Subject: Driverless pallet truck

Hello,

We build pallet trucks and sell them through dealers to small and mid-sized warehouses. Their customers can't find people for the runs between packing and dock. We want a driverless low-lift pallet truck that finds its own way with no changes to the building. We expect to sell about 200 a year.

It carries 1,500 kg at a 600 mm load centre, on open-bottom 1,000 × 1,200 mm pallets to ISO 6780. These have 100 mm of entry height, a 145 mm centre block and 710 mm between the outer blocks. Loads stand up to 1.6 m high, pallet included. We need at least 100 mm of lift in under 5 s, a travel speed of 1.3 m/s and a turning radius of 2.0 m or less. For doors and goods lifts, the truck must stay within 2,150 × 900 × 2,200 mm and 450 kg with its battery.

Floors are indoor, dry and level, apart from short dock plates of up to 10%. A full truck must stay put there with the power off. A shift is eight hours, and the truck tops itself up between jobs at our 48 V charger. It pulls up alongside two sprung brushes, one above the other, 60 mm apart, with their midpoint 160 mm above the floor.

Anyone on the floor must be able to take over and walk the truck by hand. ISO 3691-4 applies, and gaps that close must leave 25 mm for fingers (ISO 13854). Dealers' mechanics must be able to change the battery on site with hand tools.

Parts and labour should stay under €14,000 a truck. We are a steel fabrication shop with a small assembly bay. There is no money for large moulds, and two fitters build each truck.

Regards

**Design reasoning**

## What a full pallet does to the wheels

I plan for a 405 kg truck, so 1,905 kg or 18.7 kN laden. The load rollers stand 1,340 mm behind the drive wheel with the forks down and about 1,292 mm with them raised. Raised, the payload puts 14.7 × 302 / 1,292 = 3.4 kN on the drive wheel. With an estimated 1.9 kN empty, that makes about 5.3 kN.

The pallet fixes the forks. They are 600 mm across, 174 mm wide each and 85 mm high when down. That leaves 15 mm under the deck and 252 mm between the forks for the 145 mm block.

## Choices that set the layout

| Question | Chosen | Turned down | Why it loses |
|---|---|---|---|
| Traction | one driven, steered wheel | two fixed driven wheels | their axis would lie 1,340 mm from the rollers' axis, so the rollers would scrub sideways in every turn |
| Drive suspension | drive bolted to the frame, two sprung castors beside it | sprung drive wheel | its spring may not lift the empty truck, so it gives about 1.9 kN; holding a full truck on 10% takes 1.87 kN, a friction of 0.98 |
| Lift | ram straight under the fork frame | ram on a crank at half the link's radius | 60 mm of stroke but twice the force, and a 71 mm bore at the same pressure |
| Battery place | on the fork frame, above the heel pivots | upright in the drive frame | adds at least its own 144 mm to length and turning radius; lifting 30 kg costs only 0.3 kN |
| Battery type | lithium iron phosphate, 30 kg | lead-acid | at about 20 usable Wh/kg, 2.2 kWh weighs 110 kg and takes the truck to 485 kg |
| Large covers | vacuum-formed ABS | injection-moulded | needs the large moulds that the brief rules out |

## Raising heel and tip together

The lifted mass is about 1,660 kg, or 16.3 kN. A 50 mm bore at 92 bar gives 18.0 kN, and 21.6 kN at the 110 bar relief setting. The pump's 4.1 l/min moves the ram at 35 mm/s.

Two cranks and two upper links, each 182 mm between pivots, form a parallelogram. They start 60 mm below level and end 60 mm above it. The battery box therefore returns to the same distance from the bulkhead and swings 10 mm away at mid-lift. As drawn, the gap between them never falls below 26 mm.

Each crank pushes a rod that swings a roller arm down. At the start, a roller pair carries 5.4 kN of payload on a 150 mm arm, against a 38 mm lug: 5.4 × 150 / 38 = 21 kN. I allow 26 kN for the truck's own weight and friction. The 30 mm rod buckles at π²EI/L² = 110 kN over 866 mm. Rod ends with jam nuts level the forks.

The forks are 6.35 mm S355 channels with 15.88 mm stiffeners at the arm pivots. Peak stress at the heel corners is estimated at 220 MPa and still has to be measured.

## Driving and steering without twisting a cable

A 1.5 kW servo motor stands on a fixed plate and drives down through a 24:1 gearbox that turns beneath it. Its cables stay still.

- **Traction:** 3,000 rpm / 24 on a 230 mm wheel gives 1.5 m/s. Rated torque of 105 N m gives 913 N at the tyre, against about 370 N of rolling resistance at 2%. Peak is 2.6 kN.
- **Brake:** 12 N m × 24 / 0.115 m = 2.5 kN, which equals a 13% slope laden.
- **Steering:** scrubbing the 75 mm tyre on the spot takes about 0.7 × 5.3 kN × 26.5 mm = 98 N m. The drive gives 132 N m.
- **Pinion load:** at the 260 N m peak it is 2.6 kN. The gearhead is rated for 3 kN.
- **Slewing ring:** peak drive puts 2.6 kN × 0.31 m = 0.8 kN m on it. Its rating is to be confirmed for that moment.

The gearhead sits in a cup sunk through the drive plate. Mounted on top of the plate, its 46 mm shaft would end level with the top of the ring gear's teeth.

## Seeing over the load, walking behind the tiller

A 1.6 m load on raised forks reaches about 1.71 m. The lidar's window starts at 1.91 m. Two 80 × 40 mm posts carry the sensor head and bend 250 mm toward the forks, so the head stands above the battery and not above the tiller.

The tiller steers by wire. It swivels 45° each way for 90° at the wheel, which keeps hands clear of the posts. Two switches tell whether it is parked or in use.

Scanners under the bumper corners guard forward travel but cannot see the fork lane. Forks first, the truck is held to 0.3 m/s, and a sensor in each tip watches 200 mm ahead. Two beams miss a leg between or beside them, so safety-rated detection must span the pallet's 1,000 mm, with range to stop from 1.3 m/s; how it sees past a load has to be worked out. The charging plates sit on the bumper's left flank, behind a diode that keeps them dead away from the charger.

## What each family is made of

| Pieces | Material | Process and what it asks |
|---|---|---|
| Drive frame plates, bumper | S235 | laser-cut, folded, welded; slots and shims take up weld scatter |
| Forks, battery box, heel and frame lugs | S355 | laser or plasma, folded, welded; bush seats reamed after welding |
| Posts | S235 box section | mandrel-bent at 200 mm radius |
| Pivot pins | 42CrMo4 | turned, hardened, ground |
| Cylinder barrel, base | S355 | turned; barrel bored through and honed |
| Drive plate | S355 | laser-cut; ring seat and pilots milled in one set-up |
| Ring gear, pinion | 42CrMo4 | turned, hobbed |
| Hood, top cover, lid | ABS | vacuum-formed; 3° draft or more, 3 mm wall |
| Sensor head shell | DC01, 2.28 mm | laser-cut, folded |
| Tiller shells, throttles | ABS | small injection moulds; one tool makes both shell halves |

Motors, gearbox, slewing ring, castors, load rollers, power pack, battery, sensors and drives are bought.

## Leads across a moving gap

Battery leads run from a clamp on the fork frame through a hanging loop to a gland in the bulkhead, which gives the lift its slack. Fork-tip leads lie in steel conduits. The hose passes the bulkhead beside the cylinder. Leads to the head run inside the posts.

## Building it with two fitters

Drive unit, electrical panel, tiller and head are each built up on the bench. The order is drive frame and castors, drive unit, panel and pump, tiller, cylinder and linkage, fork frame, battery, posts and head, bumper, covers. The drive unit goes in from above onto four bosses, is held by four M12 screws and needs a hoist.

The fork frame is lowered over the linkage. Four headed pins go in through plugged holes in its side walls, and the ram's pin goes in from the battery space.

To change the battery, a mechanic undoes two lid screws and four strap screws. The 400 mm battery lifts out below the head, which is 715 mm above the box. At 30 kg it is a lift for two.

## Check against the brief

Not yet in the model below: full-width detection ahead of the forks, a longer tiller, higher arm pivots, wider finger gaps and a higher gear ratio. All five hold up its release.

| Target | Verdict |
|---|---|
| 1,500 kg at 600 mm | ram force not shown: 18.0 against 16.3 kN leaves 1.7 kN for pivot friction, still to be worked out; fork strength and pivot friction to be tested |
| Pallet entry | met: 85 mm high for 100 mm, 600 mm across for 710 mm |
| Lift | met: 120 mm in 3.4 s, against 100 mm in 5 s |
| Speed | met bumper first, 1.5 against 1.3 m/s; missed forks first, 0.3 m/s |
| Turning radius | met: 1.74 m over the bumper, forks down, against 2.0 m |
| Size | met: 1,920 × 812 × 1,973 mm, within 2,150 × 900 × 2,200 mm |
| Mass | 405 kg estimated; to be weighed |
| Load height | met: lidar window 0.2 m above the load |
| Finding its way, building unchanged | not shown: lidar and computer are in the model, their software has to be proved on site |
| Hold on 10% | brake torque met at 13%; tyre grip to be tested |
| Eight-hour shift | to be tested: 2.2 kWh is 276 W on average, and electronics and brake take about 120 W |
| Charger | met: plates 60 mm apart, centred at 160 mm |
| Finger gaps | not shown between box and bulkhead, 26 mm, or under the fork edges, 25 mm: weld scatter has to be worked out and the gaps widened to suit; missed under the arm pivots, which come down to 12 mm from the floor |
| ISO 3691-4 | missed until detection spans the pallet and the tiller is longer; the rest to be tested |
| Taking over by hand | missed until the tiller is longer; drawn to work with the key at manual, but only at 0.3 m/s |
| Battery change | met: six screws, and 715 mm of height for a 400 mm battery |
| €14,000 | not costed: parts must be quoted and labour timed before release; served by folded steel, formed covers and a single ram |

Weak spots, all still open:

- Rated torque climbs only about 3% laden. A 10% plate needs 2.2 kN, and at 0.3 m/s a 3 s peak would end after 0.9 m. Motor and drive are therefore bought to hold 12 N m for 20 s, against 4.8 N m rated. That gives 913 × 12 / 4.8 = 2.3 kN over 6 m of travel, which spans a plate of 4.7 m with 1.3 m between drive wheel and rollers. With rolling resistance guessed at 2%, that is too close to 2.2 kN, so the gear ratio must rise: 27:1 would give 2.6 kN and still 1.34 m/s. The heat of motor and drive over repeated climbs is to be tested. Bumper first uphill, a tall load with its centre 0.9 m up shifts 14.7 × 0.9 / 1.29 × 10% = 1.0 kN to the rollers, so the tyre needs a friction of 2.2 / 4.3 = 0.51, still to be tested.
- Full braking can skid the empty truck's wheel, so the drive slows it first. A power failure still applies the full brake; the stopping distance then has to be tested and the scanner fields set to it.
- With the tiller down, its belly button ends 45 mm inside the bumper. Manual travel therefore relies on a short scanner field and 0.3 m/s. The tiller must be longer, and drive only at tilts where its pressed button still leads the bumper at full swivel, where the corner lies 514 mm from the tiller's pivot and the button reaches 390 mm; arm, tilt range, gas spring and the low camera's view past it have to be worked out.
- The arm pivots clear the floor by 12 mm with the forks down, so the truck can't cross bottom boards and must raise its forks before a 10% dock plate. Pivots and arms must rise 13 mm to leave 25 mm; that cuts the 38 mm lug to 25 mm, where rod eye and hub would overlap, and raises the rod's 26 kN to 26 × 38 / 25 = 40 kN, so the linkage has to be worked out anew.

design.py (build123d, millimetres) builds the pieces and their assembly, and ends with product, the parts list, where each made piece names the folder of its shop programs. Its other words: bodies: what moves as one, the first standing still; joins: how the copies of a body hold; joints: a tree, each at 0 in the pose drawn; stops: copies that meet at the end of a range; loops: pins that close a linkage; couples: gears, screws, belts and cables; rolls: how it runs on the floor; springs: their two ends; cables: drawn only; order: each copy with the way it comes from, and how far; show: about six seconds of the product at work; along: threaded on before the wire is fixed; carries: the load of its use; yearly: how many are made in a year; spec: the ratings, loads, sizes and flows of such a product; drives: what moves each axis; tools: tool points with their payload; unit: two parts of one bought reducer or screw. Part 1 of 6:

FILE: design.py
"""Driverless low-lift pallet truck, 1500 kg. +x is the bumper end; x = 0 is the fork heel."""

import functools
import math

from build123d import *


# ---- Stock and standard sizes
T2, T3, T5, T6, T8, T10, T13, T16, T19, T32 = 2.28, 3.04, 4.76, 6.35, 7.94, 9.53, 12.7, 15.88, 19.05, 31.75  # sheet and plate gauges
BEND_R = {T2: 2.5, T3: 4, T5: 6, T6: 10}  # inside bend radius of each gauge
CLEAR = {3: 3.4, 4: 4.5, 5: 5.5, 6: 6.6, 8: 9, 10: 11, 12: 13.5}  # ISO 273 clearance holes
PITCH = {3: 0.5, 4: 0.7, 5: 0.8, 6: 1, 8: 1.25, 10: 1.5, 12: 1.75, 16: 2}
PANEL_THREAD, PANEL_HOLE = 22, 22.5  # IEC 60947-5-1 panel devices
LOCK_NUT = {8: (13, 3), 12: (17, 4), 18: (24, 4)}  # nuts of IEC 60947-5-2 barrel sensors: across flats, height
RIVET_BUSH = {4: (6, 8, 3.2), 5: (7, 9.5, 3.8)}  # threads in thin sheet: hole, body, its height
COVER_WALL, COVER_DRAFT = 3, 3
LEAD_IN, BUSH_PRESS = 0.5, 0.06  # chamfer at the mouth of a seat; oversize of a wrapped bush
EDGE_BREAK = 0.3  # brushed onto the cut edges of the large sheets that a hand meets
DOWEL_PRESS, RACE_PRESS = 0.03, 0.015  # a dowel's hole is reamed under size; a ball bearing's seats are k5 and M7
CABLE_HOLE, PLUG_HOLE, M12_PLUG = 28, 20, (15, 40)  # lined with a snap bush; way for an IEC 61076-2-101 plug, and that plug
CABLE_GLAND = (32, 1.5, 10, 26)  # IEC 62444: thread, pitch, its length, height
POWER_PITCH, SIGNAL_PITCH = 7, 5  # of the leads that lie side by side across the lift
CLAMPS, CLAMP_SCREW, CLAMP_FOOT = {"Power clamp": (23, 8), "Signal clamp": (15, 4)}, 7, 3.5  # opening; screws beside it; thickness of the base, which holds the leads off the steel's cut edges
CLAMP_TAP, CLAMP_SCREW_LENGTH = 3, 6  # the tips end 0.5 inside a 3 mm sheet, clear of the battery
SIDES = (-1, 1)

# ---- Forks
# 600 across, for ISO 6780 open-bottom pallets of 1000 x 1200, with 710 or more between the outer blocks; not for the 800 side of a EUR pallet.
FORK_LENGTH, FORK_WIDTH, FORK_Y, FORK_BOTTOM, FORK_TOP = 1150, 174, 213, 25, 85
FORK_TAIL, TIP_X, NOSE_HALF, NOSE_LEAD, NOSE_BOTTOM = 95, -1045, 38, 27, 45
ROLLER_WINDOW, LUG_WINDOW = (-1035, -860, 88), (-838, -728, 84)  # from x, to x, width; the bogie rocks 12 degrees each way with the forks down
CRANK_SLOT, TIP_SENSOR_Z = (19, 72), 62
CONDUIT, CONDUIT_Y, CONDUIT_X = (14, 1), 54, (-1025, 80)  # for the tip sensor's lead

# ---- Battery box
BOX_LENGTH, BOX_HALF, BOX_BOTTOM, BODY_TOP, HEEL_NOTCH = 228, 316, 30, 705, 24
FINGER_GAP = 26  # from box, beam and lid to bulkhead and top cover, at the least; ISO 13854 asks 25
RANGE_SENSOR_Z, RANGE_SENSOR_SET = 110, 1  # looks at the pallet's deck, lifted or not; set back behind the wall's face
PIN_HOLE, PIN_HOLE_SET = 40, 5  # in both side walls, for the heel and link pivots' reamer, pin and keeper screw; set off toward that screw
BATTERY, BATTERY_X, BATTERY_PLAY, WELL_HEIGHT = (144, 480, 400), 80, 2, 190
BATTERY_PAD, PAD_ROOM, PAD_X = (50, 36, 6), 4, 122  # foam under each strap, and what it is squeezed to
BATTERY_Z = BODY_TOP - PAD_ROOM - BATTERY[2]
CHARGER_AT, CHARGER_HOLE = (70, 135), 30  # the battery's socket for a hand charger, under a cap in the lid
BEAM = (60, 80, 5)
BEAM_X = BOX_LENGTH - BEAM[0] / 2
STRAP_Y, STRAP_SCREWS, LID_SPACER = 190, (-12, 12), 25
LID_X, LID_CORNER, LID_EDGE, LID_DRAFT = BOX_LENGTH / 2, 24, 20, 6
LID_TOP, LID_HEIGHT = BODY_TOP + T6 + LID_SPACER + COVER_WALL, T5 + LID_SPACER + COVER_WALL

# ---- Lift linkage: pivots as (x, z) with the forks down
LIFT = 120
FRAME_PIVOT, HEEL_PIVOT, ROD_HEEL = (222, 164), (50, 104), (76.5, 60)
ROD_TIP, ARM_PIVOT, BOGIE_PIVOT = (-790, 68), (-800, 30), (-950, 40)
LINK_RISE, LINK_Y = 350, 274
LINK_FRAME, LINK_HEEL = ((x, z + LINK_RISE) for x, z in (FRAME_PIVOT, HEEL_PIVOT))
TUBE_AT, TUBE = (140, 135), (60, 5)
PIN, PIN_PLAY, LOCK_PIN = 20, 0.05, (5, 30)
BUSH = (PIN, 23, 10, 31, 1.5)  # bore, outside, length, flange, its thickness
LONG_BUSH = (PIN, 23, 16.5, 30, 1.5)  # at the cranks, arm pivots and rod eyes: two take the heel's 25 kN at 42 MPa
PIN_SLOT = (3.175, 2.5, 0.762)  # 1/8 inch, in a pin's end, in line with its cross holes
PIN_FLAG, KEEPER, KEEPER_R, HEEL_KEEPER = (13, 6.5, 4), (6, 16), 17, 45  # a pin's head: radius at the pin, at its keeper screw, thickness; that screw, and where it stands
PULLER_TAP = (8, 14)  # in a headed pin, for the rod by which it is put in and drawn
JAW, EYE_JAW = 12.5, 18.5  # half the gap between two plates that straddle short bushes, or long ones: 3 and 2 mm of side play for the weldments
SIDE_SHIM = (28, 1)  # four take up that play at the right crank, on whichever side it lies; all other lugs float
GRIP, CRANK_GRIP = JAW + T13, EYE_JAW + T13
LOCK_Y, CRANK_Y = JAW + T13 / 2, EYE_JAW + T13 / 2
CRANK_LOCKS, HEEL_BOSS = {FRAME_PIVOT: (24, 110), ROD_HEEL: (21, 350)}, 23  # radius of the boss, direction of the spring pin
ROD_D, ROD_ROOT, ROD_EYE_R, ROD_EYE_LENGTH, ROD_SET, LUG_NOSE = 30, 4, 16.5, 75, 53, 12
TIP_CROWN = 15  # of rod eye and arm lugs, above their pin: they stay under the fork's top as the arm swings over
ROD_END, BALL_SPACER, ROD_SPACER = (53, 16, 78, 43), (28, 4), (28, 10)  # ISO 12240-4 series E: head, ball's width, shank, thread
FINE_M20 = 1.5
ROLLER, ROLLER_PITCH, SHIM = (80, 70), 104, (28, 2)
BEARING_6204 = (20, 47, 14, 28.6)
ROLLER_FLOAT, BEARING_SPACER = 1, (20.5, 26)
BOGIE_Y, BOGIE_R, ARM_Y, HUB_D = (ROLLER[1] + ROLLER_FLOAT) / 2 + SHIM[1], 18, 49.5, 34
STIFFENER_Y = FORK_WIDTH / 2 - T6 - T16

# ---- Lift cylinder: heights above its foot pin
LUG_REACH, CYLINDER_CLOSED, CYLINDER_LEAN = HEEL_PIVOT[0] - T6, 338, 2.5
RAM_PIVOT = (BEAM_X, BODY_TOP - BEAM[1] - LUG_REACH)
CYLINDER_FOOT = (BEAM_X + CYLINDER_CLOSED * math.sin(math.radians(CYLINDER_LEAN)), RAM_PIVOT[1] - CYLINDER_CLOSED * math.cos(math.radians(CYLINDER_LEAN)))
BARREL_D, BORE_D, RAM_D = 60.3, 50, 40
BASE_Z, PORT_Z, BARREL_Z, PISTON_Z, PISTON_H = 28, 41, 58, 83, 20  # the base's spigot keeps the piston 25 from the weld
WELD_BEVEL = 4.5  # on base and barrel: a vee through the wall, backed by the spigot
GLAND_Z = PISTON_Z + PISTON_H + LIFT
GLAND_THREAD, THREAD_Z, BARREL_TOP, GLAND_TOP, RAM_TOP = (54, 1.5), 247, 265, 284, 289
ORING_Z, SEAL_Z, WIPER_Z, SEAL_D, PORT = 231, (268, 274.3), (277, 281), 48, (14, 1.5)

# ---- Drive frame
BULKHEAD_X, FRAME_HALF, FRAME_BOTTOM, FRAME_TOP, SIDE_FRONT = BOX_LENGTH + FINGER_GAP, 320, 40, 689, 375
WALL_X, SIDE_IN = BULKHEAD_X + T10, FRAME_HALF - T10
SKIRT_FRONT, SKIRT_TOP, SKIRT_R = 528, 260, 66
SHELF_IN, SHELF_Z, SHELF_CLAMP_X = 168, (175, SKIRT_TOP - T13), 483
GUARD_X = (206, 262)  # laps the battery box, which swings 10 away from the bulkhead as it rises
LIFT_SWITCH, HARNESS_HOLE, SENSOR_HOLE, HOSE_HOLE = (-95, 325), (-135, 385), (-50, 385), (148, 400)
SCANNER_HOLE, FLAG_END, SENSING_GAP = (150, 150), BULKHEAD_X - 10, 2

# ---- Covers
HOOD_BACK, HOOD_HALF, HOOD_BOTTOM, HOOD_TOP, HOOD_LEAN, HOOD_R = 377, 318, 262, 762, 5.6, 70
RECESS, RECESS_Z, RECESS_DEPTH, RECESS_R = (400, 360), 480, 18, 55
HOOD_SCREW_X, HOOD_SCREW_Z, KEY_AT = 396, (320, 650), (398, -210)
COVER_BACK, COVER_BOTTOM, COVER_SCREWS, STOP_AT = BULKHEAD_X + 1, FRAME_TOP + 1, (345, 215), (325, 130)
COVER_NOTCH = 53  # radius of the notch by which the cover lifts off past the tiller

# ---- Bumper
BUMPER_BACK, BUMPER_FLARE, BUMPER_FRONT, BUMPER_HALF, BUMPER_R = 290, 400, 770, 400, 175
BUMPER_BOTTOM, BUMPER_TOP, TRAY_TOP = 105, 215, 170
BUMPER_BOLTS = ((315, 145), (355, 145))
# The bumper goes on until its stay meets the skirt. Slots take up the weldments' scatter, and each side's shim is picked from the gauges up to 6.35
BUMPER_SLOT, BUMPER_PLAY, BUMPER_SHIM_Z, TRAY_PLAY = (19, 11), T3, 120, T6
STAY, STAY_BOLT, STAY_SLOT = (240, 74), (95, 92), (15, 9)
# The truck parks alongside its charger, whose sprung brushes ride up the block's ramps onto two plates on the bumper's left flank, above the scanners' plane
CHARGE_AT, CHARGE_BLOCK, CHARGE_RAMP, CHARGE_PLATE, CHARGE_PITCH = (533, 160), (112, 106, 12), (15, 7), (82, 38), 60
CHARGE_SCREW, CHARGE_SEAT, CHARGE_TERMINALS, TERMINAL_HOLE = 30, 5, ((15, -25), (35, -25)), 14
TRAY_CLAMP_X, TRAY_CLAMP_Y = 594, (220, -20)
DIODE, DIODE_AT, DIODE_SCREW = (56, 38, 24), (80, 145), 14
SCANNER_AT, SCANNER_SCREW = (650, 290), 22

# ---- Posts and head
POST, POST_X, POST_OFFSET, POST_BOTTOM = (80, 40, 3, 6), 305, 250, 300
POST_KNEE, POST_SLANT, POST_R = 855, 42, 200
POST_BOLT_DX, POST_BOLT_Z, HEAD_BOLT_Z, SLEEVE = 22, (335, 620, 660), (1510, 1550), (14, 2.5)
POST_CABLE_Z, SLEEVE_HOLE = (405, 1620), 14.29  # 9/16 inch drill
HEAD_BACK, HEAD_FRONT, HEAD_BOTTOM, HEAD_TOP, HEAD_LIP = 15, 235, 1420, 1770, 26
HEAD_IN, HEAD_MID = FRAME_HALF - T8, (HEAD_BOTTOM + HEAD_TOP) / 2
BACK_SCREWS = [(y, s * ((HEAD_TOP - HEAD_BOTTOM) / 2 - 16)) for y in (-280, 0, 280) for s in SIDES]
SCREEN, SCREEN_Z, DISPLAY, VESA = (294, 166), 1573, (300, 172, 40), 75
BUTTONS = {"start": (250, 1558), "stop": (250, 1700)}
MARKER_AT = (155, 1492)  # red marker lamp, on the left side only
LOW_CAMERA, LOW_CAMERA_Z, LOW_CAMERA_SCREWS = (32, 76, 70), 1440, ((-25, 1458), (25, 1458))
STRIP_X, LENS, LENS_POCKET, LENS_SCREW, LENS_R = 200, (350, 30, 14), (306, 20, 9), 164, 5
LED_BOARD, LED_SCREW, LED_WIRE = (276, 16), 132, 118
LIDAR_X, BRIDGE, BRIDGE_FOOT = 146, (120, 380, 110), 25
BRIDGE_SCREWS = [(a * (BRIDGE[0] / 2 + 15), b * 140) for a in SIDES for b in SIDES]
LIDAR, LIDAR_PLATE, LIDAR_PCD, ROOF_POST, ROOF_HEIGHT = (103, 72), (130, 10, 8), 70, 55, 75
PLATE_SCREWS = [(a * 36, b * 57) for a in SIDES for b in SIDES]
CAMERA, CAMERA_Z, CAMERA_REACH, CAMERA_TILT, CAMERA_WAY = (26, 110, 30), 1838, 26, 20, 10  # its plug passes the bridge 10 above the pivot
LAMP_AT, LAMP_HOOD, LAMP_SCREW = (115, 278), (75, 190, 205, 235, 312, 80), 35  # hood: x from, to; y of foot, wall, eave; height
ANTENNA_AT = (44, 100)
HEAD_UNITS = {"computer": ((120, -140), (150, 200, 58)), "network": ((110, 55), (100, 120, 35)), "safety": ((110, 205), (110, 110, 58))}

# ---- Drive and steering unit
STEER_X, WHEEL, WHEEL_PCD, GEAR_STAGES = 390, (230, 75), 76, (2.4, 10)
MODULE, RING_TEETH, PINION_TEETH, ENCODER_TEETH, BACKLASH = 2, 105, 30, 21, 0.15
PINION_Y, ENCODER_Y = -MODULE * (RING_TEETH + PINION_TEETH) / 2, MODULE * (RING_TEETH + ENCODER_TEETH) / 2
RING_Z, RING_FACE, RING_HUB, RING_BORE = 268, 20, (112, 8), 60
SLEW, SLEW_PCD = (80, 122, 165, 22), (97, 148)  # crossed-roller ring RU124
SLEW_SEAT, SLEW_RELIEF = (SLEW[2] + 0.06, 3), (134, 4)  # in the drive plate, diameter and depth: centres the outer ring with a slip fit, clears the inner one
SLEW_Z = RING_Z + RING_FACE + RING_HUB[1]
PLATE_Z = SLEW_Z + SLEW[3] - SLEW_SEAT[1]
DECK_Z = PLATE_Z + T19
DRIVE_BOLTS, BOSS_D, BOSS_TAP = (96, 400), 36, 26
MOTOR, MOTOR_PILOT, MOTOR_PCD, MOTOR_SHAFT, BRAKE, BRAKE_PCD = (130, 180, 14), 110, 145, 22, (127, 52), 112
GEARHEAD, GEARHEAD_PILOT, GEARHEAD_PCD, GEARHEAD_COLLAR, GEARHEAD_SHAFT = (90, 98), 68, 80, (35, 10), 46
PINION_BORE, PINION_HUB, PINION_KEY, END_WASHER = 22, (40, 16), (6, 13.8), (9, 28, 3)  # the end screw draws the pinion against the shaft's collar
CUP_D, CUP_FLOOR, CUP_FLANGE, CUP_PCD = 100, 8, (132, 6), 116  # sinks the gearhead through the drive plate, so that its flange is 37 above the mesh
ENCODER, ENCODER_PILOT, ENCODER_PCD, ENCODER_BORE, ENCODER_FACE, ENCODER_HUB = (40, 42), 20, 30, 8, 12, (24, 20)
DOG_R, DOG_ANGLE, LIMIT_ANGLE = 96, 135, 92
DOG_SCREW, DOG_GAP = (6, 12), 1  # its head is the switches' target; they are sure of it to 1.3

# ---- Sprung castors
CASTOR_Y, CASTOR_WHEEL, CASTOR_TRAIL, CASTOR_HOLES = 220, (100, 40), 32, (105, 80)
CASTOR_PIVOT, CASTOR_SWING, CASTOR_STOP = (40, 56), (-8, 13), (36, 10)  # the wheel drops 10 and rises 16; radius and diameter of the stop pins
CASTOR_SPRING, CASTOR_SPRING_FREE, CASTOR_SEAT = (28, 4, 80), 94, (-26, 44, 63)  # outside, wire, fitted length; nine coils, 21 N/mm

# ---- Power pack and electrical panel
PACK_AT, MANIFOLD, PACK_BOLT = (215, 585), (100, 100, 45), 30
PANEL_Y, PANEL_Z, PANEL_APRON = (-302, 152), (462, 646), (15, 125, 382)  # apron: from y, to y, down to z
PANEL_BOLTS = ((-194.5, 475), (-194.5, 633), (96, 553), (75, 393))
PANEL_UNITS = {"traction": ((-252, 555), (96, 160, 55)), "steering": ((-148, 555), (74, 160, 40)), "converter": ((-30, 505), (112, 66, 35)),
               "main": ((65, 600), (46, 76, 50)), "pump": ((120, 600), (46, 76, 50)), "branch": ((120, 510), (34, 70, 32)), "precharge": ((70, 510), (34, 70, 20)),
               "fuse": ((100, 425), (34, 70, 32)), "horn": ((45, 425), (44, 68, 26))}
IO_BOARD, IO_AT, IO_HOLES, IO_STANDOFF, PCB = (140, 90), (-35, 590), (130, 80), 8, 1.6
IO_OUTPUTS = {name: (14 * k - 6, 37) for k, name in enumerate(("brake", "pump", "valve", "main", "horn"))}
IO_SENSORS = {name: (12 * k - 54, -37) for k, name in enumerate(("lift low", "lift high", "right tip", "range", "left tip", "right limit", "centre", "left limit", "tilt", "park"))}
IO_BUS = {"traction": (-64, 22), "steering": (-64, 1), "battery": (-64, -18), "tiller": (64, 24), "tiller angle": (64, 9), "steering angle": (64, -6)}
IO_PLUGS = {"supply": (-50, 37), "head": (48, -21), **IO_OUTPUTS, **IO_SENSORS, **IO_BUS}
SOCKET = (12, 4)
SOCKETS = {"traction": {"plus": (30, 55), "link": (10, 55), "minus": (-10, 55), "pump": (-30, 55), "motor": (-25, -55), "encoder": (0, -55), "charge": (25, -55), "bus": (30, 35),
                        "converter": (-30, 35), "speed": (10, 35)},
           "steering": {"link": (-20, 55), "motor": (0, 55), "encoder": (20, 55), "plus": (-20, 35), "bus": (20, 35)},
           "converter": {"plus": (-45, 10), "minus": (-45, -10), "board": (-30, 10), "head": (-30, -10)},
           "main": {"drive": (-10, 15), "branch": (10, 15), "precharge": (-10, 0), "coil": (-10, -15), "fuse": (10, -15)}, "pump": {"branch": (-10, 15), "motor": (10, 15), "coil": (0, -15)},
           "branch": {"main": (-10, -15), "pump": (-10, 15), "steering": (10, 15)}, "precharge": {"key": (-10, -15), "converter": (10, -15), "main": (-10, 15)},
           "fuse": {"main": (-10, 15), "key": (10, 15), "battery": (-10, -15), "charge": (10, -15)}, "horn": {"board": (0, -10)},
           "computer": {"supply": (-50, 75), "onward": (-25, 75), "network": (0, 75), "display": (40, 75)},
           "network": {"computer": (-30, -45), "right antenna": (-30, -15), "left antenna": (-30, 15), "safety": (-30, 45), "lidar": (10, -15), "depth camera": (10, 15),
                       "low camera": (30, -45), "supply": (-10, -30), "onward": (-10, 30)},
           "safety": {"right scanner": (-40, -40), "network": (-15, -40), "red": (10, -40), "right strip": (35, -40), "left scanner": (-40, 20), "board": (-15, 20), "green": (10, 40),
                      "left strip": (35, 40), "stop": (10, 0), "start": (35, 0), "mode": (-40, -20), "speed": (-40, 0), "supply": (-10, -15), "cover stop": (-40, 40), "marker": (45, 20)}}

# ---- Tiller
TILLER_X, TILLER_Z, TILLER_TURN, TILLER_LEAN, TILLER_SWING = 335, 835, 25, 10, 80
TILLER_SWIVEL = 45  # each way, which keeps the hands clear of the posts at every tilt; by wire the wheel turns twice as far
BRIDGE_HALF, BRIDGE_BOTTOM, BRIDGE_BOLTS = 240, 652, [(y, 672) for y in (-140, -55, 55, 140)]
BRIDGE_TOP = HOOD_TOP - COVER_WALL
BEARING_3205, HOUSING, HOUSING_PCD, HOUSING_LIP = (25, 52, 20.6, 34), (80, 24), 66, 45
HOUSING_Z = BRIDGE_TOP - T6 - HOUSING[1]
TURNTABLE, TURNTABLE_Z, NECK_D, SPINDLE_BORE, SPINDLE_END = (88, 10), 765, 32, 10, (20, 688)
COLLAR, STOP_PIN, STOP_PIN_Z, STOP_POST, DRAG_RING = (54, 18), 8, 721, 20, (46, 76, 8)
TILT_PIN, TILT_BUSH, ANCHOR, ANCHOR_PIN, CHEEK_Y = 12, (12, 14, 7, 20, 1), (26, 115), 8, 8.4
TILT_PIN_LENGTH, TILT_PIN_SCREW = 55, (5, 16)
TILT_SHIM, TILT_SWITCH_GAP = (18, 1), 0.8  # the shims are picked to leave 0.2 of end float at most; the switches are sure to 1.6
ARM, ARM_FROM, ARM_TO, STRUT_TOP = (60, 40, 3, 5), 50, 322, 195
HANDLE, HANDLE_Z, HANDLE_HALF, HANDLE_R = (22, 2), 305, 156, 45
SHELL_ROWS = ((168, 37, 30), (205, 41, 60), (245, 43, 78), (282, 43, 56), (322, 42, 38), (364, 38, 35))  # height, half depth, half width
SHELL_WALL, SHELL_DRAFT, SHELL_GAP, SHELL_SCREWS = 3, 2, 0.2, (225, 290)
SHELL_FILLET, ARM_PLAY, SHUT_OFF = SHELL_WALL / 2, 0.3, 3  # inside, at both end walls; round the arm; lean of its window's edges, along which the mould shuts
THROTTLE_Z, THROTTLE_Y, THROTTLE_SHAFT, THROTTLE_WEB, WING_SPAN = 342, 41, 8, 22, 66
BELLY_CAP, BELLY_TRAVEL = (72, 62, 22), 4
WING_BUTTON, WING_THREAD = (41, 44, 255), 12  # lift and lower buttons on top of the wings, a horn button under each
BOOT, BOOT_GAP, BOOT_SCREW_Z, SHOULDER = ((86, 86), (78, 66), 100), 0.5, 785, (6, 12)


# ======== Drawing aids

X, Y, Z = Vector(1, 0, 0), Vector(0, 1, 0), Vector(0, 0, 1)
ON_BASE = (Align.CENTER, Align.CENTER, Align.MIN)
CUT = Mode.SUBTRACT


def sin(degrees):
    return math.sin(math.radians(degrees))


def cos(degrees):
    return math.cos(math.radians(degrees))


def tan(degrees):
    return math.tan(math.radians(degrees))


def less(a, b):
    return tuple(p - q for p, q in zip(a, b))


def circle_of(pcd, count, first=0):
    return [(pcd / 2 * cos(first + 360 * k / count), pcd / 2 * sin(first + 360 * k / count)) for k in range(count)]


def polar(r, angle, about=(0, 0)):
    return (about[0] + r * cos(angle), about[1] + r * sin(angle))


def corners(length, width):
    return [(a * length / 2, b * width / 2) for a in SIDES for b in SIDES]


def outline(*points):
    """A face through corners (u, v), or (u, v, radius) where they are rounded."""
    ends = []
    for k, p in enumerate(points):
        here = Vector(*p[:2])
        back, on = ((Vector(*q[:2]) - here).normalized() for q in (points[k - 1], points[(k + 1) % len(points)]))
        if len(p) < 3 or not p[2]:
            ends.append([here])
            continue
        half = back.get_angle(on) / 2
        ends.append([here + back * (p[2] / tan(half)), here + (back + on).normalized() * (p[2] / sin(half) - p[2]), here + on * (p[2] / tan(half))])
    edges = []
    for this, following in zip(ends, ends[1:] + ends[:1]):
        edges += [Edge.make_three_point_arc(*this)] if len(this) == 3 else []
        edges += [Edge.make_line(this[-1], following[0])] if (this[-1] - following[0]).length > 1e-6 else []
    return upward(Face(Wire(edges)))


def upward(face):
    return face if face.normal_at().Z > 0 else -face


def about_y(*half):
    """The corners of one half, followed by those of its mirror image in v = 0."""
    return [*half, *((p[0], -p[1], *p[2:]) for p in reversed(half))]


def about_x(*half):
    """The corners of one half, followed by those of its mirror image in u = 0."""
    return [*half, *((-p[0], *p[1:]) for p in reversed(half))]


def folded(t, *points):
    """The section of a bent sheet: one face runs through the points, the metal lies to their left. A third number is that bend's inside radius."""
    spots = [Vector(*p[:2]) for p in points]
    ways = [(b - a).normalized() for a, b in zip(spots, spots[1:])]
    near, far = [], []
    for p, spot, before, after in zip(points, spots, ways[:1] + ways, ways + ways[-1:]):
        turn, r = before.cross(after).Z, p[2] if len(p) > 2 else BEND_R[t]
        other = spot + Z.cross(before + after) * (t / (1 + before.dot(after)))
        near.append((spot.X, spot.Y, 0 if abs(turn) < 1e-9 else r + t * (turn > 0)))
        far.append((other.X, other.Y, 0 if abs(turn) < 1e-9 else r + t * (turn < 0)))
    return outline(*near, *reversed(far))


def lever(*discs):
    """A face that wraps the discs (u, v, radius), given anticlockwise."""
    pairs = list(zip(discs, discs[1:] + discs[:1]))
    normals = [math.degrees(math.atan2(b[1] - a[1], b[0] - a[0]) - math.acos((a[2] - b[2]) / math.dist(a[:2], b[:2]))) for a, b in pairs]
    rim = lambda disc, angle: (disc[0] + disc[2] * cos(angle), disc[1] + disc[2] * sin(angle))
    edges = []
    for (a, b), before, normal in zip(pairs, normals[-1:] + normals, normals):
        edges.append(Edge.make_three_point_arc(rim(a, before), rim(a, before + (normal - before) % 360 / 2), rim(a, normal)))
        edges.append(Edge.make_line(rim(a, normal), rim(b, normal)))
    return upward(Face(Wire(edges)))


def rounded(length, width, r, at=(0, 0)):
    return outline(*((at[0] + a * length / 2, at[1] + b * width / 2, r) for a, b in ((-1, -1), (1, -1), (1, 1), (-1, 1))))


def slot(length, width, at):
    return rounded(length, width, min(length, width) / 2, at)


def teeth(count):
    """An involute spur gear, 20 degrees, with a tooth on +x."""
    pitch_r = MODULE * count / 2
    base_r, tip_r, root_r = pitch_r * cos(20), pitch_r + MODULE, pitch_r - 1.25 * MODULE
    involute = lambda r: math.degrees(math.tan(a := math.acos(min(base_r / r, 1))) - a)
    half = lambda r: math.degrees((math.pi * MODULE / 2 - BACKLASH) / (2 * pitch_r)) + involute(pitch_r) - involute(r)
    at = lambda r, angle: (r * cos(angle), r * sin(angle))
    start, step, edges = max(base_r, root_r), 360 / count, []
    flank = (start, (start + tip_r) / 2, tip_r)
    for middle in (k * step for k in range(count)):
        for side in SIDES:
            edges.append(Edge.make_three_point_arc(*(at(r, middle + side * half(r)) for r in flank)))
            edges += [Edge.make_line(at(root_r, middle + side * half(start)), at(start, middle + side * half(start)))] if start > root_r else []
        edges.append(Edge.make_three_point_arc(*(at(tip_r, middle + side * half(tip_r)) for side in (-1, 0, 1))))
        edges.append(Edge.make_three_point_arc(*(at(root_r, middle + a) for a in (half(start), step / 2, step - half(start)))))
    return upward(Face(Wire(edges)))


# Features: each adds to, or cuts from, the part that is being built.

def plate(face, plane, start, end, mode=Mode.ADD):
    """The face on Plane.XY, XZ or YZ, drawn out between two values of the third coordinate."""
    way = Vector(*(abs(v) for v in plane.z_dir))
    return extrude(Pos(way * start) * (plane * face), end - start, dir=way, mode=mode)


def side_view(face, t):
    """A plate of that outline in x and z, centred on y = 0."""
    return plate(face, Plane.XZ, -t / 2, t / 2)


def chamfered(profile):
    """The (diameter, z) corners of a turned profile, in which a third number is that corner's chamfer."""
    points = []
    for k, (d, z, *size) in enumerate(profile):
        for other in (profile[k - 1], profile[(k + 1) % len(profile)]) if size else ((),):
            way = Vector(other[0] / 2 - d / 2, other[1] - z).normalized() * size[0] if size else Vector()
            points.append((d + 2 * way.X, z + way.Y))
    return points


def turned(*profile, mode=Mode.ADD):
    """A body of revolution about z."""
    return revolve(Plane.XZ * outline(*((d / 2, z) for d, z in chamfered(profile))), Axis.Z, mode=mode)


def ring(bore, d, start, end, edge=0):
    """The profile of a plain ring, or of a bar if bore is 0."""
    outer, inner = ((edge,) if edge else ()), ((edge,) if edge and bore else ())
    return [(bore, start, *inner), (d, start, *outer), (d, end, *outer), (bore, end, *inner)]


def block(xs, ys, zs, r=0, mode=Mode.ADD):
    return plate(rounded(abs(xs[1] - xs[0]), abs(ys[1] - ys[0]), r, (sum(xs) / 2, sum(ys) / 2)), Plane.XY, *zs, mode)


def bosses(d, way, length, *starts, mode=Mode.ADD):
    with Locations(*(Plane(Vector(*start), z_dir=way).location for start in starts)):
        Cylinder(d / 2, length, align=ON_BASE, mode=mode)


def holes(d, way, depth, *mouths):
    bosses(d, way, depth, *mouths, mode=CUT)


def blind_holes(d, way, depth, *mouths):
    """Drilled holes that end in the drill's point."""
    holes(d, way, depth, *mouths)
    with Locations(*(Plane(Vector(*mouth) + way * depth, z_dir=way).location for mouth in mouths)):
        Cone(d / 2, 0, d / 2 / tan(59), align=ON_BASE, mode=CUT)


def pivots(d, *spots):
    """Holes along y, right through, at (x, z)."""
    holes(d, Y, 800, *((x, -400, z) for x, z in spots))


def lead_ins(d, way, t, *mouths):
    """Holes through a plate, chamfered on both faces."""
    holes(d, way, t, *mouths)
    with Locations(*(Plane(Vector(*mouth) + way * depth, z_dir=way * inward).location for mouth in mouths for depth, inward in ((0, 1), (t, -1)))):
        Cone(d / 2 + LEAD_IN, d / 2 - LEAD_IN, 2 * LEAD_IN, align=ON_BASE, mode=CUT)


def seats(d, t, *spots):
    """Reamed holes at (x, z) of a plate that is centred on y = 0, for a bush or a pin."""
    lead_ins(d, Y, t, *((x, -t / 2, z) for x, z in spots))


def lock_hole(pivot, angle, r=40):
    """The hole of a spring pin, in the plane of a plate: it enters from that direction and goes right through, so that the pin can be drifted out."""
    out = Vector(cos(angle), 0, sin(angle))
    holes(LOCK_PIN[0], -out, 2 * r, Vector(pivot[0], 0, pivot[1]) + out * r)


def lock_flats(pivot, r, *angles):
    """Flats in a plate's edge, r from the pivot, where the drill enters and leaves."""
    for angle in angles:
        plate(Pos(*pivot) * Rot(0, 0, angle) * rounded(40, 16, 4, (r + 20, 0)), Plane.XZ, -T19, T19, CUT)


def break_edges(sheet, t, size):
    """Chamfers every edge in which a cut meets one of the sheet's two faces."""
    beside = {}
    for face in sheet.faces():
        for edge in face.edges():
            beside.setdefault(edge, []).append(face.normal_at(edge @ 0.5))
    if size:
        chamfer([edge for edge, (a, b) in beside.items() if a.get_angle(b) > 45 and abs(edge.length - t) > 0.01], size)


def clamp_screws(piece):
    return both(CLAMPS[piece][0] / 2 + CLAMP_SCREW)


def clamp_height(piece):
    """From the face that a clamp stands on to the middle of its leads."""
    return CLAMP_FOOT + CLAMPS[piece][1] / 2


def level(z, spots):
    return [(*spot, z) for spot in spots]


def upright(x, spots):
    return [(x, *spot) for spot in spots]


def both(value):
    return (-value, value)


# ======== Forks and battery box

def make_fork(edge=EDGE_BREAK):
    half = FORK_WIDTH / 2
    with BuildPart() as fork:
        plate(folded(T6, (half, FORK_BOTTOM), (half, FORK_TOP), (-half, FORK_TOP), (-half, FORK_BOTTOM)), Plane.YZ, TIP_X, FORK_TAIL)
        for start, end, width in (ROLLER_WINDOW, LUG_WINDOW, (CRANK_SLOT[0], FORK_TAIL + 20, CRANK_SLOT[1])):
            block((start, end), both(width / 2), (FORK_TOP - T6, FORK_TOP), 8, CUT)
        plate(rounded(PIN + 4, 2 * PIN + 4, PIN / 2 + 2, (ARM_PIVOT[0], ARM_PIVOT[1] - PIN / 2)), Plane.XZ, -half, half, CUT)  # way in for the arm shaft
        break_edges(fork, T6, edge)
    return fork.part


NOSE = [(0, FORK_WIDTH / 2), (-NOSE_LEAD, FORK_WIDTH / 2), (-FORK_LENGTH - TIP_X, NOSE_HALF)]


def make_tip_plate():
    with BuildPart() as tip:
        plate(outline(*about_y(NOSE[0], *((*p, BEND_R[T5] + T5) for p in NOSE[1:]))), Plane.XY, 0, T6)
    return tip.part


def make_nose_band():
    with BuildPart() as band:
        plate(folded(T5, *about_y(*NOSE)), Plane.XY, FORK_BOTTOM, FORK_TOP - T6)
        for side in SIDES:  # the lower edge rises toward the nose, as a lead-in
            root, nose = (Vector(x, side * y) for x, y in NOSE[1:])
            run = (nose - root).length
            flank = Plane(root, x_dir=nose - root, z_dir=(nose - root).cross(Z))
            extrude(flank * outline((8, FORK_BOTTOM), (run - 12, NOSE_BOTTOM), (run + 2, NOSE_BOTTOM), (run + 2, FORK_BOTTOM)), 2 * T5, both=True, mode=CUT)
        block((NOSE[2][0], NOSE[2][0] + 2 * T5), both(NOSE_HALF + 4), (FORK_BOTTOM, NOSE_BOTTOM), mode=CUT)
        holes(12, X, T5, (NOSE[2][0], 0, TIP_SENSOR_Z))
    return band.part


PIN_HOLES = (polar(PIN_HOLE_SET, HEEL_KEEPER, HEEL_PIVOT), polar(PIN_HOLE_SET, 0, LINK_HEEL))


def make_battery_box(edge=EDGE_BREAK):
    with BuildPart() as box:
        plate(folded(T6, *about_y((BOX_LENGTH, BOX_HALF), (0, BOX_HALF))), Plane.XY, BOX_BOTTOM, BODY_TOP)
        for side in SIDES:  # the wall stands on the forks
            block((0, HEEL_NOTCH), (side * (FORK_Y - FORK_WIDTH / 2), side * BOX_HALF), (BOX_BOTTOM, FORK_TOP), mode=CUT)
        break_edges(box, T6, edge)
        holes(18, X, T6, (0, 0, RANGE_SENSOR_Z))
        pivots(PIN_HOLE, *PIN_HOLES)
    return box.part


def lid_body(inset=0, below=0):
    """The lid's outer form, or that form less a wall."""
    height, grow = LID_HEIGHT - inset + below, below * tan(LID_DRAFT) - inset
    with BuildPart() as body:
        extrude(Pos(0, 0, -below) * rounded(BOX_LENGTH + 2 * grow, 2 * BOX_HALF + 2 * grow, LID_CORNER + grow), height, taper=LID_DRAFT)
        fillet(body.faces().sort_by(Axis.Z)[-1].edges(), LID_EDGE - inset)
    return body.part


LID_SCREWS = [(0, side * STRAP_Y, LID_HEIGHT) for side in SIDES]


def make_lid():
    with BuildPart() as lid:
        add(lid_body())
        add(lid_body(COVER_WALL, 5), mode=CUT)
        holes(CLEAR[6], -Z, COVER_WALL, *LID_SCREWS)
        holes(CHARGER_HOLE, -Z, COVER_WALL, (CHARGER_AT[0] - LID_X, CHARGER_AT[1], LID_HEIGHT))
    return lid.part


# ======== Drive frame, covers and bumper

def make_side_plate(edge=EDGE_BREAK):
    with BuildPart() as side:
        side_view(outline((BULKHEAD_X, FRAME_BOTTOM), (SIDE_FRONT, FRAME_BOTTOM), (SIDE_FRONT, FRAME_TOP), (BULKHEAD_X, FRAME_TOP)), T10)
        break_edges(side, T10, edge)
        pivots(8, *((POST_X + dx, z) for dx in both(POST_BOLT_DX) for z in POST_BOLT_Z))
        pivots(8, *BUMPER_BOLTS)
        pivots(CABLE_HOLE, (POST_X, POST_CABLE_Z[0]))
    return side.part


def make_gap_guard(edge=EDGE_BREAK):
    with BuildPart() as guard:
        side_view(rounded(GUARD_X[1] - GUARD_X[0], FRAME_TOP - FRAME_BOTTOM, 5, (sum(GUARD_X) / 2, (FRAME_TOP + FRAME_BOTTOM) / 2)), T3)
        break_edges(guard, T3, edge)
    return guard.part


def make_skirt(edge=EDGE_BREAK):
    with BuildPart() as skirt:
        plate(folded(T6, *about_y((SIDE_FRONT, -FRAME_HALF), (SKIRT_FRONT, -FRAME_HALF, SKIRT_R))), Plane.XY, FRAME_BOTTOM, SKIRT_TOP)
        break_edges(skirt, T6, edge)
        holes(6, -X, T6, *((SKIRT_FRONT, y, STAY_BOLT[1]) for y in both(STAY_BOLT[0])))
        holes(CABLE_HOLE, -X, T6, *((SKIRT_FRONT, y, SCANNER_HOLE[1]) for y in both(SCANNER_HOLE[0])))
    return skirt.part


def hood_front(z):
    return SKIRT_FRONT - (z - HOOD_BOTTOM) * tan(HOOD_LEAN)


def hood_side(x):
    return HOOD_HALF - (x - HOOD_BACK) * tan(COVER_DRAFT)


def hood_top(x):
    return HOOD_TOP - (x - HOOD_BACK) * tan(COVER_DRAFT)


def hood_body(inset=0, beyond=0):
    """The hood's outer form, or that form less a wall; it runs on past the open back and bottom."""
    back, low, far = HOOD_BACK - beyond, HOOD_BOTTOM - beyond, SKIRT_FRONT + 40
    knee = hood_front(hood_top(hood_front(HOOD_TOP)))
    face = Plane((hood_front(RECESS_Z), 0, RECESS_Z), x_dir=Y, z_dir=(cos(HOOD_LEAN), 0, sin(HOOD_LEAN))).offset(-inset)
    with BuildPart() as body:
        plate(outline((back, low), (hood_front(low) - inset / cos(HOOD_LEAN), low), (knee - inset * 0.9, hood_top(knee - inset * 0.9) - inset), (back, hood_top(back) - inset)), Plane.XZ,
              -400, 400)
        plate(outline(*about_y((back, hood_side(back) - inset), (far, hood_side(far) - inset))), Plane.XY, low, HOOD_TOP + 20, Mode.INTERSECT)
        fillet([e for e in body.edges() if e.center().X > back + 1 and e.center().Z > low + 1], HOOD_R - inset)
        grow = inset * tan(25)
        extrude(face.offset(-RECESS_DEPTH) * rounded(RECESS[0] - 30 + 2 * grow, RECESS[1] - 30 + 2 * grow, RECESS_R - 15 + grow), RECESS_DEPTH + 4, taper=-40, mode=CUT)
        depth = lambda edge: face.to_local_coords(edge @ 0.5).Z
        inside = lambda edge: abs((edge @ 0.5).Y) < RECESS[0] / 2 + 10 and abs((edge @ 0.5).Z - RECESS_Z) < RECESS[1] / 2 + 10
        fillet([e for e in body.edges() if inside(e) and abs(depth(e)) < 0.3], 12 - inset)
        fillet([e for e in body.edges() if inside(e) and abs(depth(e) + RECESS_DEPTH) < 0.01], 8 + inset)
    return body.part


HOOD_SCREWS = [(Vector(HOOD_SCREW_X, side * hood_side(HOOD_SCREW_X), z), Vector(sin(COVER_DRAFT), side * cos(COVER_DRAFT), 0)) for side in SIDES for z in HOOD_SCREW_Z]
KEY_SEAT = (Vector(*KEY_AT, hood_top(KEY_AT[0])), Vector(sin(COVER_DRAFT), 0, cos(COVER_DRAFT)))


def make_hood():
    with BuildPart() as hood:
        add(hood_body())
        add(hood_body(COVER_WALL, 10), mode=CUT)
        for d, (spot, out) in [(CLEAR[6], screw) for screw in HOOD_SCREWS] + [(PANEL_HOLE, KEY_SEAT)]:
            holes(d, -out, COVER_WALL + 2, spot + out)
    return hood.part


def cover_body(inset=0, beyond=0):
    """The top cover's outer form, or that form less a wall; it runs on past the open front and bottom."""
    low, top, front = COVER_BOTTOM - beyond, HOOD_TOP - inset, SIDE_FRONT + beyond
    lean = lambda z: (z - COVER_BOTTOM) * tan(COVER_DRAFT) + inset
    with BuildPart() as body:
        plate(outline(*about_x((HOOD_HALF - lean(low), low), (HOOD_HALF - lean(top), top, HOOD_R - inset))), Plane.YZ, COVER_BACK - 20, front)
        plate(outline((COVER_BACK + lean(low), low), (front, low), (front, top + 1), (COVER_BACK + lean(top + 1), top + 1)), Plane.XZ, -400, 400, Mode.INTERSECT)
        fillet([e for e in body.faces().sort_by(Axis.X)[0].edges() if e.center().Z > low + 0.5], 12 - inset)
    return body.part


COVER_HOLES = {CLEAR[6]: [(COVER_SCREWS[0], y) for y in both(COVER_SCREWS[1])], PANEL_HOLE: [STOP_AT]}


def make_top_cover():
    with BuildPart() as cover:
        add(cover_body())
        add(cover_body(COVER_WALL, 5), mode=CUT)
        for d, spots in COVER_HOLES.items():
            holes(d, -Z, COVER_WALL, *level(HOOD_TOP, spots))
        plate(lever((TILLER_X, 0, COVER_NOTCH), (HOOD_BACK, 0, COVER_NOTCH)), Plane.XY, HOOD_TOP - COVER_WALL, HOOD_TOP, CUT)
    return cover.part


BUMPER_WAIST = FRAME_HALF + BUMPER_PLAY + T5
BUMPER_LINE = [(BUMPER_BACK, -BUMPER_WAIST), (BUMPER_FLARE, -BUMPER_WAIST), (BUMPER_FLARE + BUMPER_HALF - BUMPER_WAIST, -BUMPER_HALF), (BUMPER_FRONT, -BUMPER_HALF, BUMPER_R)]


def make_bumper_band(edge=EDGE_BREAK):
    with BuildPart() as band:
        plate(folded(T5, *about_y(*BUMPER_LINE)), Plane.XY, BUMPER_BOTTOM, BUMPER_TOP)
        break_edges(band, T5, edge)
        for bolt in BUMPER_BOLTS:
            plate(slot(*BUMPER_SLOT, bolt), Plane.XZ, *both(BUMPER_WAIST), CUT)
        holes(6, -Y, T5, *((CHARGE_AT[0] + x, BUMPER_HALF, CHARGE_AT[1]) for x in both(CHARGE_SCREW)))
        holes(TERMINAL_HOLE, -Y, T5, *((CHARGE_AT[0] + x, BUMPER_HALF, CHARGE_AT[1] + z) for x, z in CHARGE_TERMINALS))
    return band.part


def make_bumper_shim():
    """Drops over the two slack screws."""
    with BuildPart() as shim:
        side_view(rounded(SIDE_FRONT - BUMPER_BACK, BUMPER_TOP - BUMPER_SHIM_Z, 3, ((SIDE_FRONT + BUMPER_BACK) / 2, (BUMPER_TOP + BUMPER_SHIM_Z) / 2)), BUMPER_PLAY)
        for x, z in BUMPER_BOLTS:
            plate(slot(CLEAR[8], 2 * (z - BUMPER_SHIM_Z) + CLEAR[8], (x, BUMPER_SHIM_Z)), Plane.XZ, *both(BUMPER_PLAY), CUT)
    return shim.part


SCANNER_SCREWS = [(SCANNER_AT[0] + dx, side * SCANNER_AT[1]) for side in SIDES for dx in both(SCANNER_SCREW)]


def make_bumper_tray():
    flare, waist, band, half = BUMPER_FLARE + T5 * tan(22.5), FRAME_HALF + TRAY_PLAY, BUMPER_WAIST - T5, BUMPER_HALF - T5
    with BuildPart() as tray:
        plate(outline(*about_y((SKIRT_FRONT + TRAY_PLAY, waist, SKIRT_R + T6 + TRAY_PLAY), (flare + 12, waist), (flare + 12, band + 12), (flare + half - band, half, BEND_R[T5]),
                               (BUMPER_FRONT - T5, half, BUMPER_R))), Plane.XY, 0, T3)
        holes(CLEAR[5], Z, T3, *level(0, SCANNER_SCREWS))
        holes(CLAMP_TAP, Z, T3, *((TRAY_CLAMP_X + dx, y, 0) for y in TRAY_CLAMP_Y for dx in clamp_screws("Power clamp")))
    return tray.part


# ======== Posts and head

POST_TOP_X = POST_X - POST_OFFSET
POST_SHOULDER = POST_KNEE + POST_OFFSET / tan(POST_SLANT)
POST_BOLTS = [(x + dx, z) for x, levels in ((POST_X, POST_BOLT_Z), (POST_TOP_X, HEAD_BOLT_Z)) for z in levels for dx in both(POST_BOLT_DX)]
POST_CABLE_HOLES = list(zip((POST_X, POST_TOP_X), POST_CABLE_Z))


def make_right_post():
    depth, width, wall, r = POST
    with BuildPart() as post:
        with BuildLine(Plane.XZ) as path:
            FilletPolyline((POST_X, POST_BOTTOM), (POST_X, POST_KNEE), (POST_TOP_X, POST_SHOULDER), (POST_TOP_X, HEAD_TOP), radius=POST_R)
        with BuildSketch(Plane((POST_X, 0, POST_BOTTOM))):
            RectangleRounded(depth, width, r)
            RectangleRounded(depth - 2 * wall, width - 2 * wall, r - wall, mode=CUT)
        sweep(path=path.line)
        pivots(SLEEVE_HOLE, *POST_BOLTS)
        holes(CABLE_HOLE, -Y, wall, *((x, width / 2, z) for x, z in POST_CABLE_HOLES))
    return post.part


def make_left_post():
    with BuildPart() as post:
        add(mirror(make_right_post(), Plane.XZ, mode=Mode.PRIVATE))
    return post.part


def unit_screws(kind):
    """Where the screws of a unit in the head stand, about the unit's middle."""
    return corners(*(size - 24 for size in HEAD_UNITS[kind][1][:2]))


LAMP_SCREWS = [(sum(LAMP_HOOD[:2]) / 2 + dx, side * (LAMP_HOOD[2] + 12)) for side in SIDES for dx in both(LAMP_SCREW)]


def make_head_shell():
    back = HEAD_BACK + T2
    with BuildPart() as shell:
        side_view(folded(T2, (back, HEAD_BOTTOM + HEAD_LIP), (back, HEAD_BOTTOM), (HEAD_FRONT, HEAD_BOTTOM), (HEAD_FRONT, HEAD_TOP), (back, HEAD_TOP), (back, HEAD_TOP - HEAD_LIP)),
                  2 * HEAD_IN)
        plate(rounded(DISPLAY[0] + 1, DISPLAY[1] + 1, 3, (0, SCREEN_Z)), Plane.YZ, HEAD_FRONT - T2, HEAD_FRONT, CUT)
        holes(PANEL_HOLE, -X, T2, *upright(HEAD_FRONT, BUTTONS.values()))
        holes(CLEAR[4], -X, T2, *upright(HEAD_FRONT, LOW_CAMERA_SCREWS))
        holes(PLUG_HOLE, -X, T2, (HEAD_FRONT, 0, LOW_CAMERA_SCREWS[0][1]))
        holes(RIVET_BUSH[5][0], X, T2, *((back, y, HEAD_MID + z) for y, z in BACK_SCREWS))
        holes(PANEL_HOLE, -Z, T2, *((x, side * y, HEAD_TOP) for x, y in (LAMP_AT, ANTENNA_AT) for side in SIDES))
        holes(CABLE_HOLE, -Z, T2, (LIDAR_X, 0, HEAD_TOP))
        holes(RIVET_BUSH[5][0], -Z, T2, *((LIDAR_X + x, y, HEAD_TOP) for x, y in BRIDGE_SCREWS), *level(HEAD_TOP, LAMP_SCREWS))
        holes(CLEAR[4], Z, T2, *((at[0] + x, at[1] + y, HEAD_BOTTOM) for kind, (at, _) in HEAD_UNITS.items() for x, y in unit_screws(kind)))
    return shell.part


def make_right_head_side(edge=EDGE_BREAK):
    with BuildPart() as side:
        side_view(rounded(HEAD_FRONT - HEAD_BACK, HEAD_TOP - HEAD_BOTTOM, BEND_R[T2] + T2, ((HEAD_FRONT + HEAD_BACK) / 2, HEAD_MID)), T8)
        break_edges(side, T8, edge)
        pivots(8, *(bolt for bolt in POST_BOLTS if bolt[1] > HEAD_BOTTOM))
        pivots(CABLE_HOLE, POST_CABLE_HOLES[1])
        pivots(4, *((STRIP_X, HEAD_MID + z) for z in both(LENS_SCREW)))
        pivots(3, *((STRIP_X, HEAD_MID + z) for z in both(LED_SCREW)))
        pivots(10, (STRIP_X, HEAD_MID + LED_WIRE))
    return side.part


def make_left_head_side(edge=EDGE_BREAK):
    with BuildPart() as side:
        add(make_right_head_side(edge))
        pivots(PANEL_HOLE, MARKER_AT)
    return side.part


def make_head_back(edge=EDGE_BREAK):
    with BuildPart() as back:
        plate(rounded(2 * HEAD_IN - 2, HEAD_TOP - HEAD_BOTTOM - 6, 3), Plane.YZ, 0, T2)
        break_edges(back, T2, edge)
        holes(CLEAR[5], X, T2, *upright(0, BACK_SCREWS))
    return back.part


def make_lens():
    with BuildPart() as lens:
        Box(*LENS, align=ON_BASE)
        fillet(lens.edges().filter_by(Axis.X).group_by(Axis.Z)[-1], LENS_R)
        block(both(LENS_POCKET[0] / 2), both(LENS_POCKET[1] / 2), (0, LENS_POCKET[2]), 6, CUT)
        holes(CLEAR[4], Z, LENS[2], *((x, 0, 0) for x in both(LENS_SCREW)))
    return lens.part

CAMERA_SCREWS = [(y, CAMERA_Z - HEAD_TOP) for y in both(35)]


def make_sensor_bridge(edge=EDGE_BREAK):
    half, width, height = BRIDGE[0] / 2, BRIDGE[1], BRIDGE[2]
    with BuildPart() as bridge:
        side_view(folded(T2, *about_x((half + BRIDGE_FOOT, T2), (half, T2), (half, height))), width)
        break_edges(bridge, T2, edge)
        holes(CLEAR[5], Z, T2, *level(0, BRIDGE_SCREWS))
        holes(RIVET_BUSH[5][0], -Z, T2, *level(height, PLATE_SCREWS))
        holes(PLUG_HOLE, -Z, T2, (0, 0, height))
        holes(RIVET_BUSH[4][0], -X, T2, *upright(half, CAMERA_SCREWS))
        holes(CABLE_HOLE + 1, -X, T2, (half, 0, CAMERA_Z + CAMERA_WAY - HEAD_TOP))
    return bridge.part


LIDAR_SCREWS, ROOF_POSTS, LIDAR_SINK = circle_of(LIDAR_PCD, 4, 45), corners(2 * ROOF_POST, 2 * ROOF_POST), (10, 5.5)


def make_lidar_plate():
    side, height, r = LIDAR_PLATE
    with BuildPart() as mount:
        block(both(side / 2), both(side / 2), (0, height), r)
        holes(PLUG_HOLE, Z, height, (0, 0, 0))
        holes(CLEAR[5], Z, height, *level(0, LIDAR_SCREWS + PLATE_SCREWS))
        holes(LIDAR_SINK[0], Z, LIDAR_SINK[1], *level(0, LIDAR_SCREWS))
        holes(5, Z, height, *level(0, ROOF_POSTS))
    return mount.part


def make_lidar_roof():
    with BuildPart() as roof:
        block(both(LIDAR_PLATE[0] / 2 + 3), both(LIDAR_PLATE[0] / 2 + 3), (0, T5), LIDAR_PLATE[2])
        holes(CLEAR[5], Z, T5, *level(0, ROOF_POSTS))
    return roof.part


def make_lamp_hood():
    start, end, foot, wall, eave, height = LAMP_HOOD
    with BuildPart() as hood:
        plate(folded(T2, (foot, 0), (wall, 0), (wall, height - T2), (eave, height - T2)), Plane.YZ, *both((end - start) / 2))
        holes(CLEAR[5], Z, T2, *((x, LAMP_SCREWS[-1][1], 0) for x in both(LAMP_SCREW)))
    return hood.part


def make_camera_bracket():
    half = CAMERA[1] / 2 + T2
    with BuildPart() as bracket:
        plate(folded(T2, *about_y((CAMERA_REACH + 10, half), (0, half))), Plane.XY, -13, CAMERA_WAY + 20)
        plate(outline((14, CAMERA_WAY + 20), (CAMERA_REACH + 10, 10), (CAMERA_REACH + 10, CAMERA_WAY + 20)), Plane.XZ, -half, half, CUT)
        holes(CLEAR[4], X, T2, *((0, y, 0) for y, _ in CAMERA_SCREWS))
        holes(CABLE_HOLE, X, T2, (0, 0, CAMERA_WAY))
        pivots(CLEAR[4], (CAMERA_REACH, 0))
    return bracket.part


# ======== Tiller arm and head: z runs along the arm from the tilt pin, x is its front

def make_tiller_arm():
    depth, width, wall, r = ARM
    with BuildPart() as arm:
        with BuildSketch(Plane.XY.offset(ARM_FROM)):
            RectangleRounded(depth, width, r)
            RectangleRounded(depth - 2 * wall, width - 2 * wall, r - wall, mode=CUT)
        extrude(amount=ARM_TO - ARM_FROM)
        pivots(ANCHOR_PIN - DOWEL_PRESS, (0, STRUT_TOP))
        holes(3, X, depth, *((-depth / 2, 0, z) for z in SHELL_SCREWS))
    return arm.part


HANDLE_ROOT, HANDLE_RUN = ARM[1] / 2, HANDLE_HALF - HANDLE_R - ARM[1] / 2


def handle_path():
    """Out from the arm, round the grip's end, and back down to the arm."""
    with BuildLine(Plane.YZ) as path:
        grip = Line((HANDLE_ROOT, HANDLE_Z), (HANDLE_ROOT + HANDLE_RUN, HANDLE_Z))
        JernArc(grip @ 1, grip % 1, HANDLE_R, -180)
        Line((HANDLE_ROOT + HANDLE_RUN, HANDLE_Z - 2 * HANDLE_R), (HANDLE_ROOT, HANDLE_Z - 2 * HANDLE_R))
    return path.line


def make_handle():
    d, wall = HANDLE
    with BuildPart() as handle:
        with BuildSketch(Plane((0, HANDLE_ROOT, HANDLE_Z), z_dir=Y)):
            Circle(d / 2)
            Circle(d / 2 - wall, mode=CUT)
        sweep(path=handle_path())
    return handle.part


def drafted_pin(d, length, draft=1):
    """A pin along z that grows from d, as a mould wants it."""
    return Solid.make_cone(d / 2, d / 2 + length * tan(draft), length)
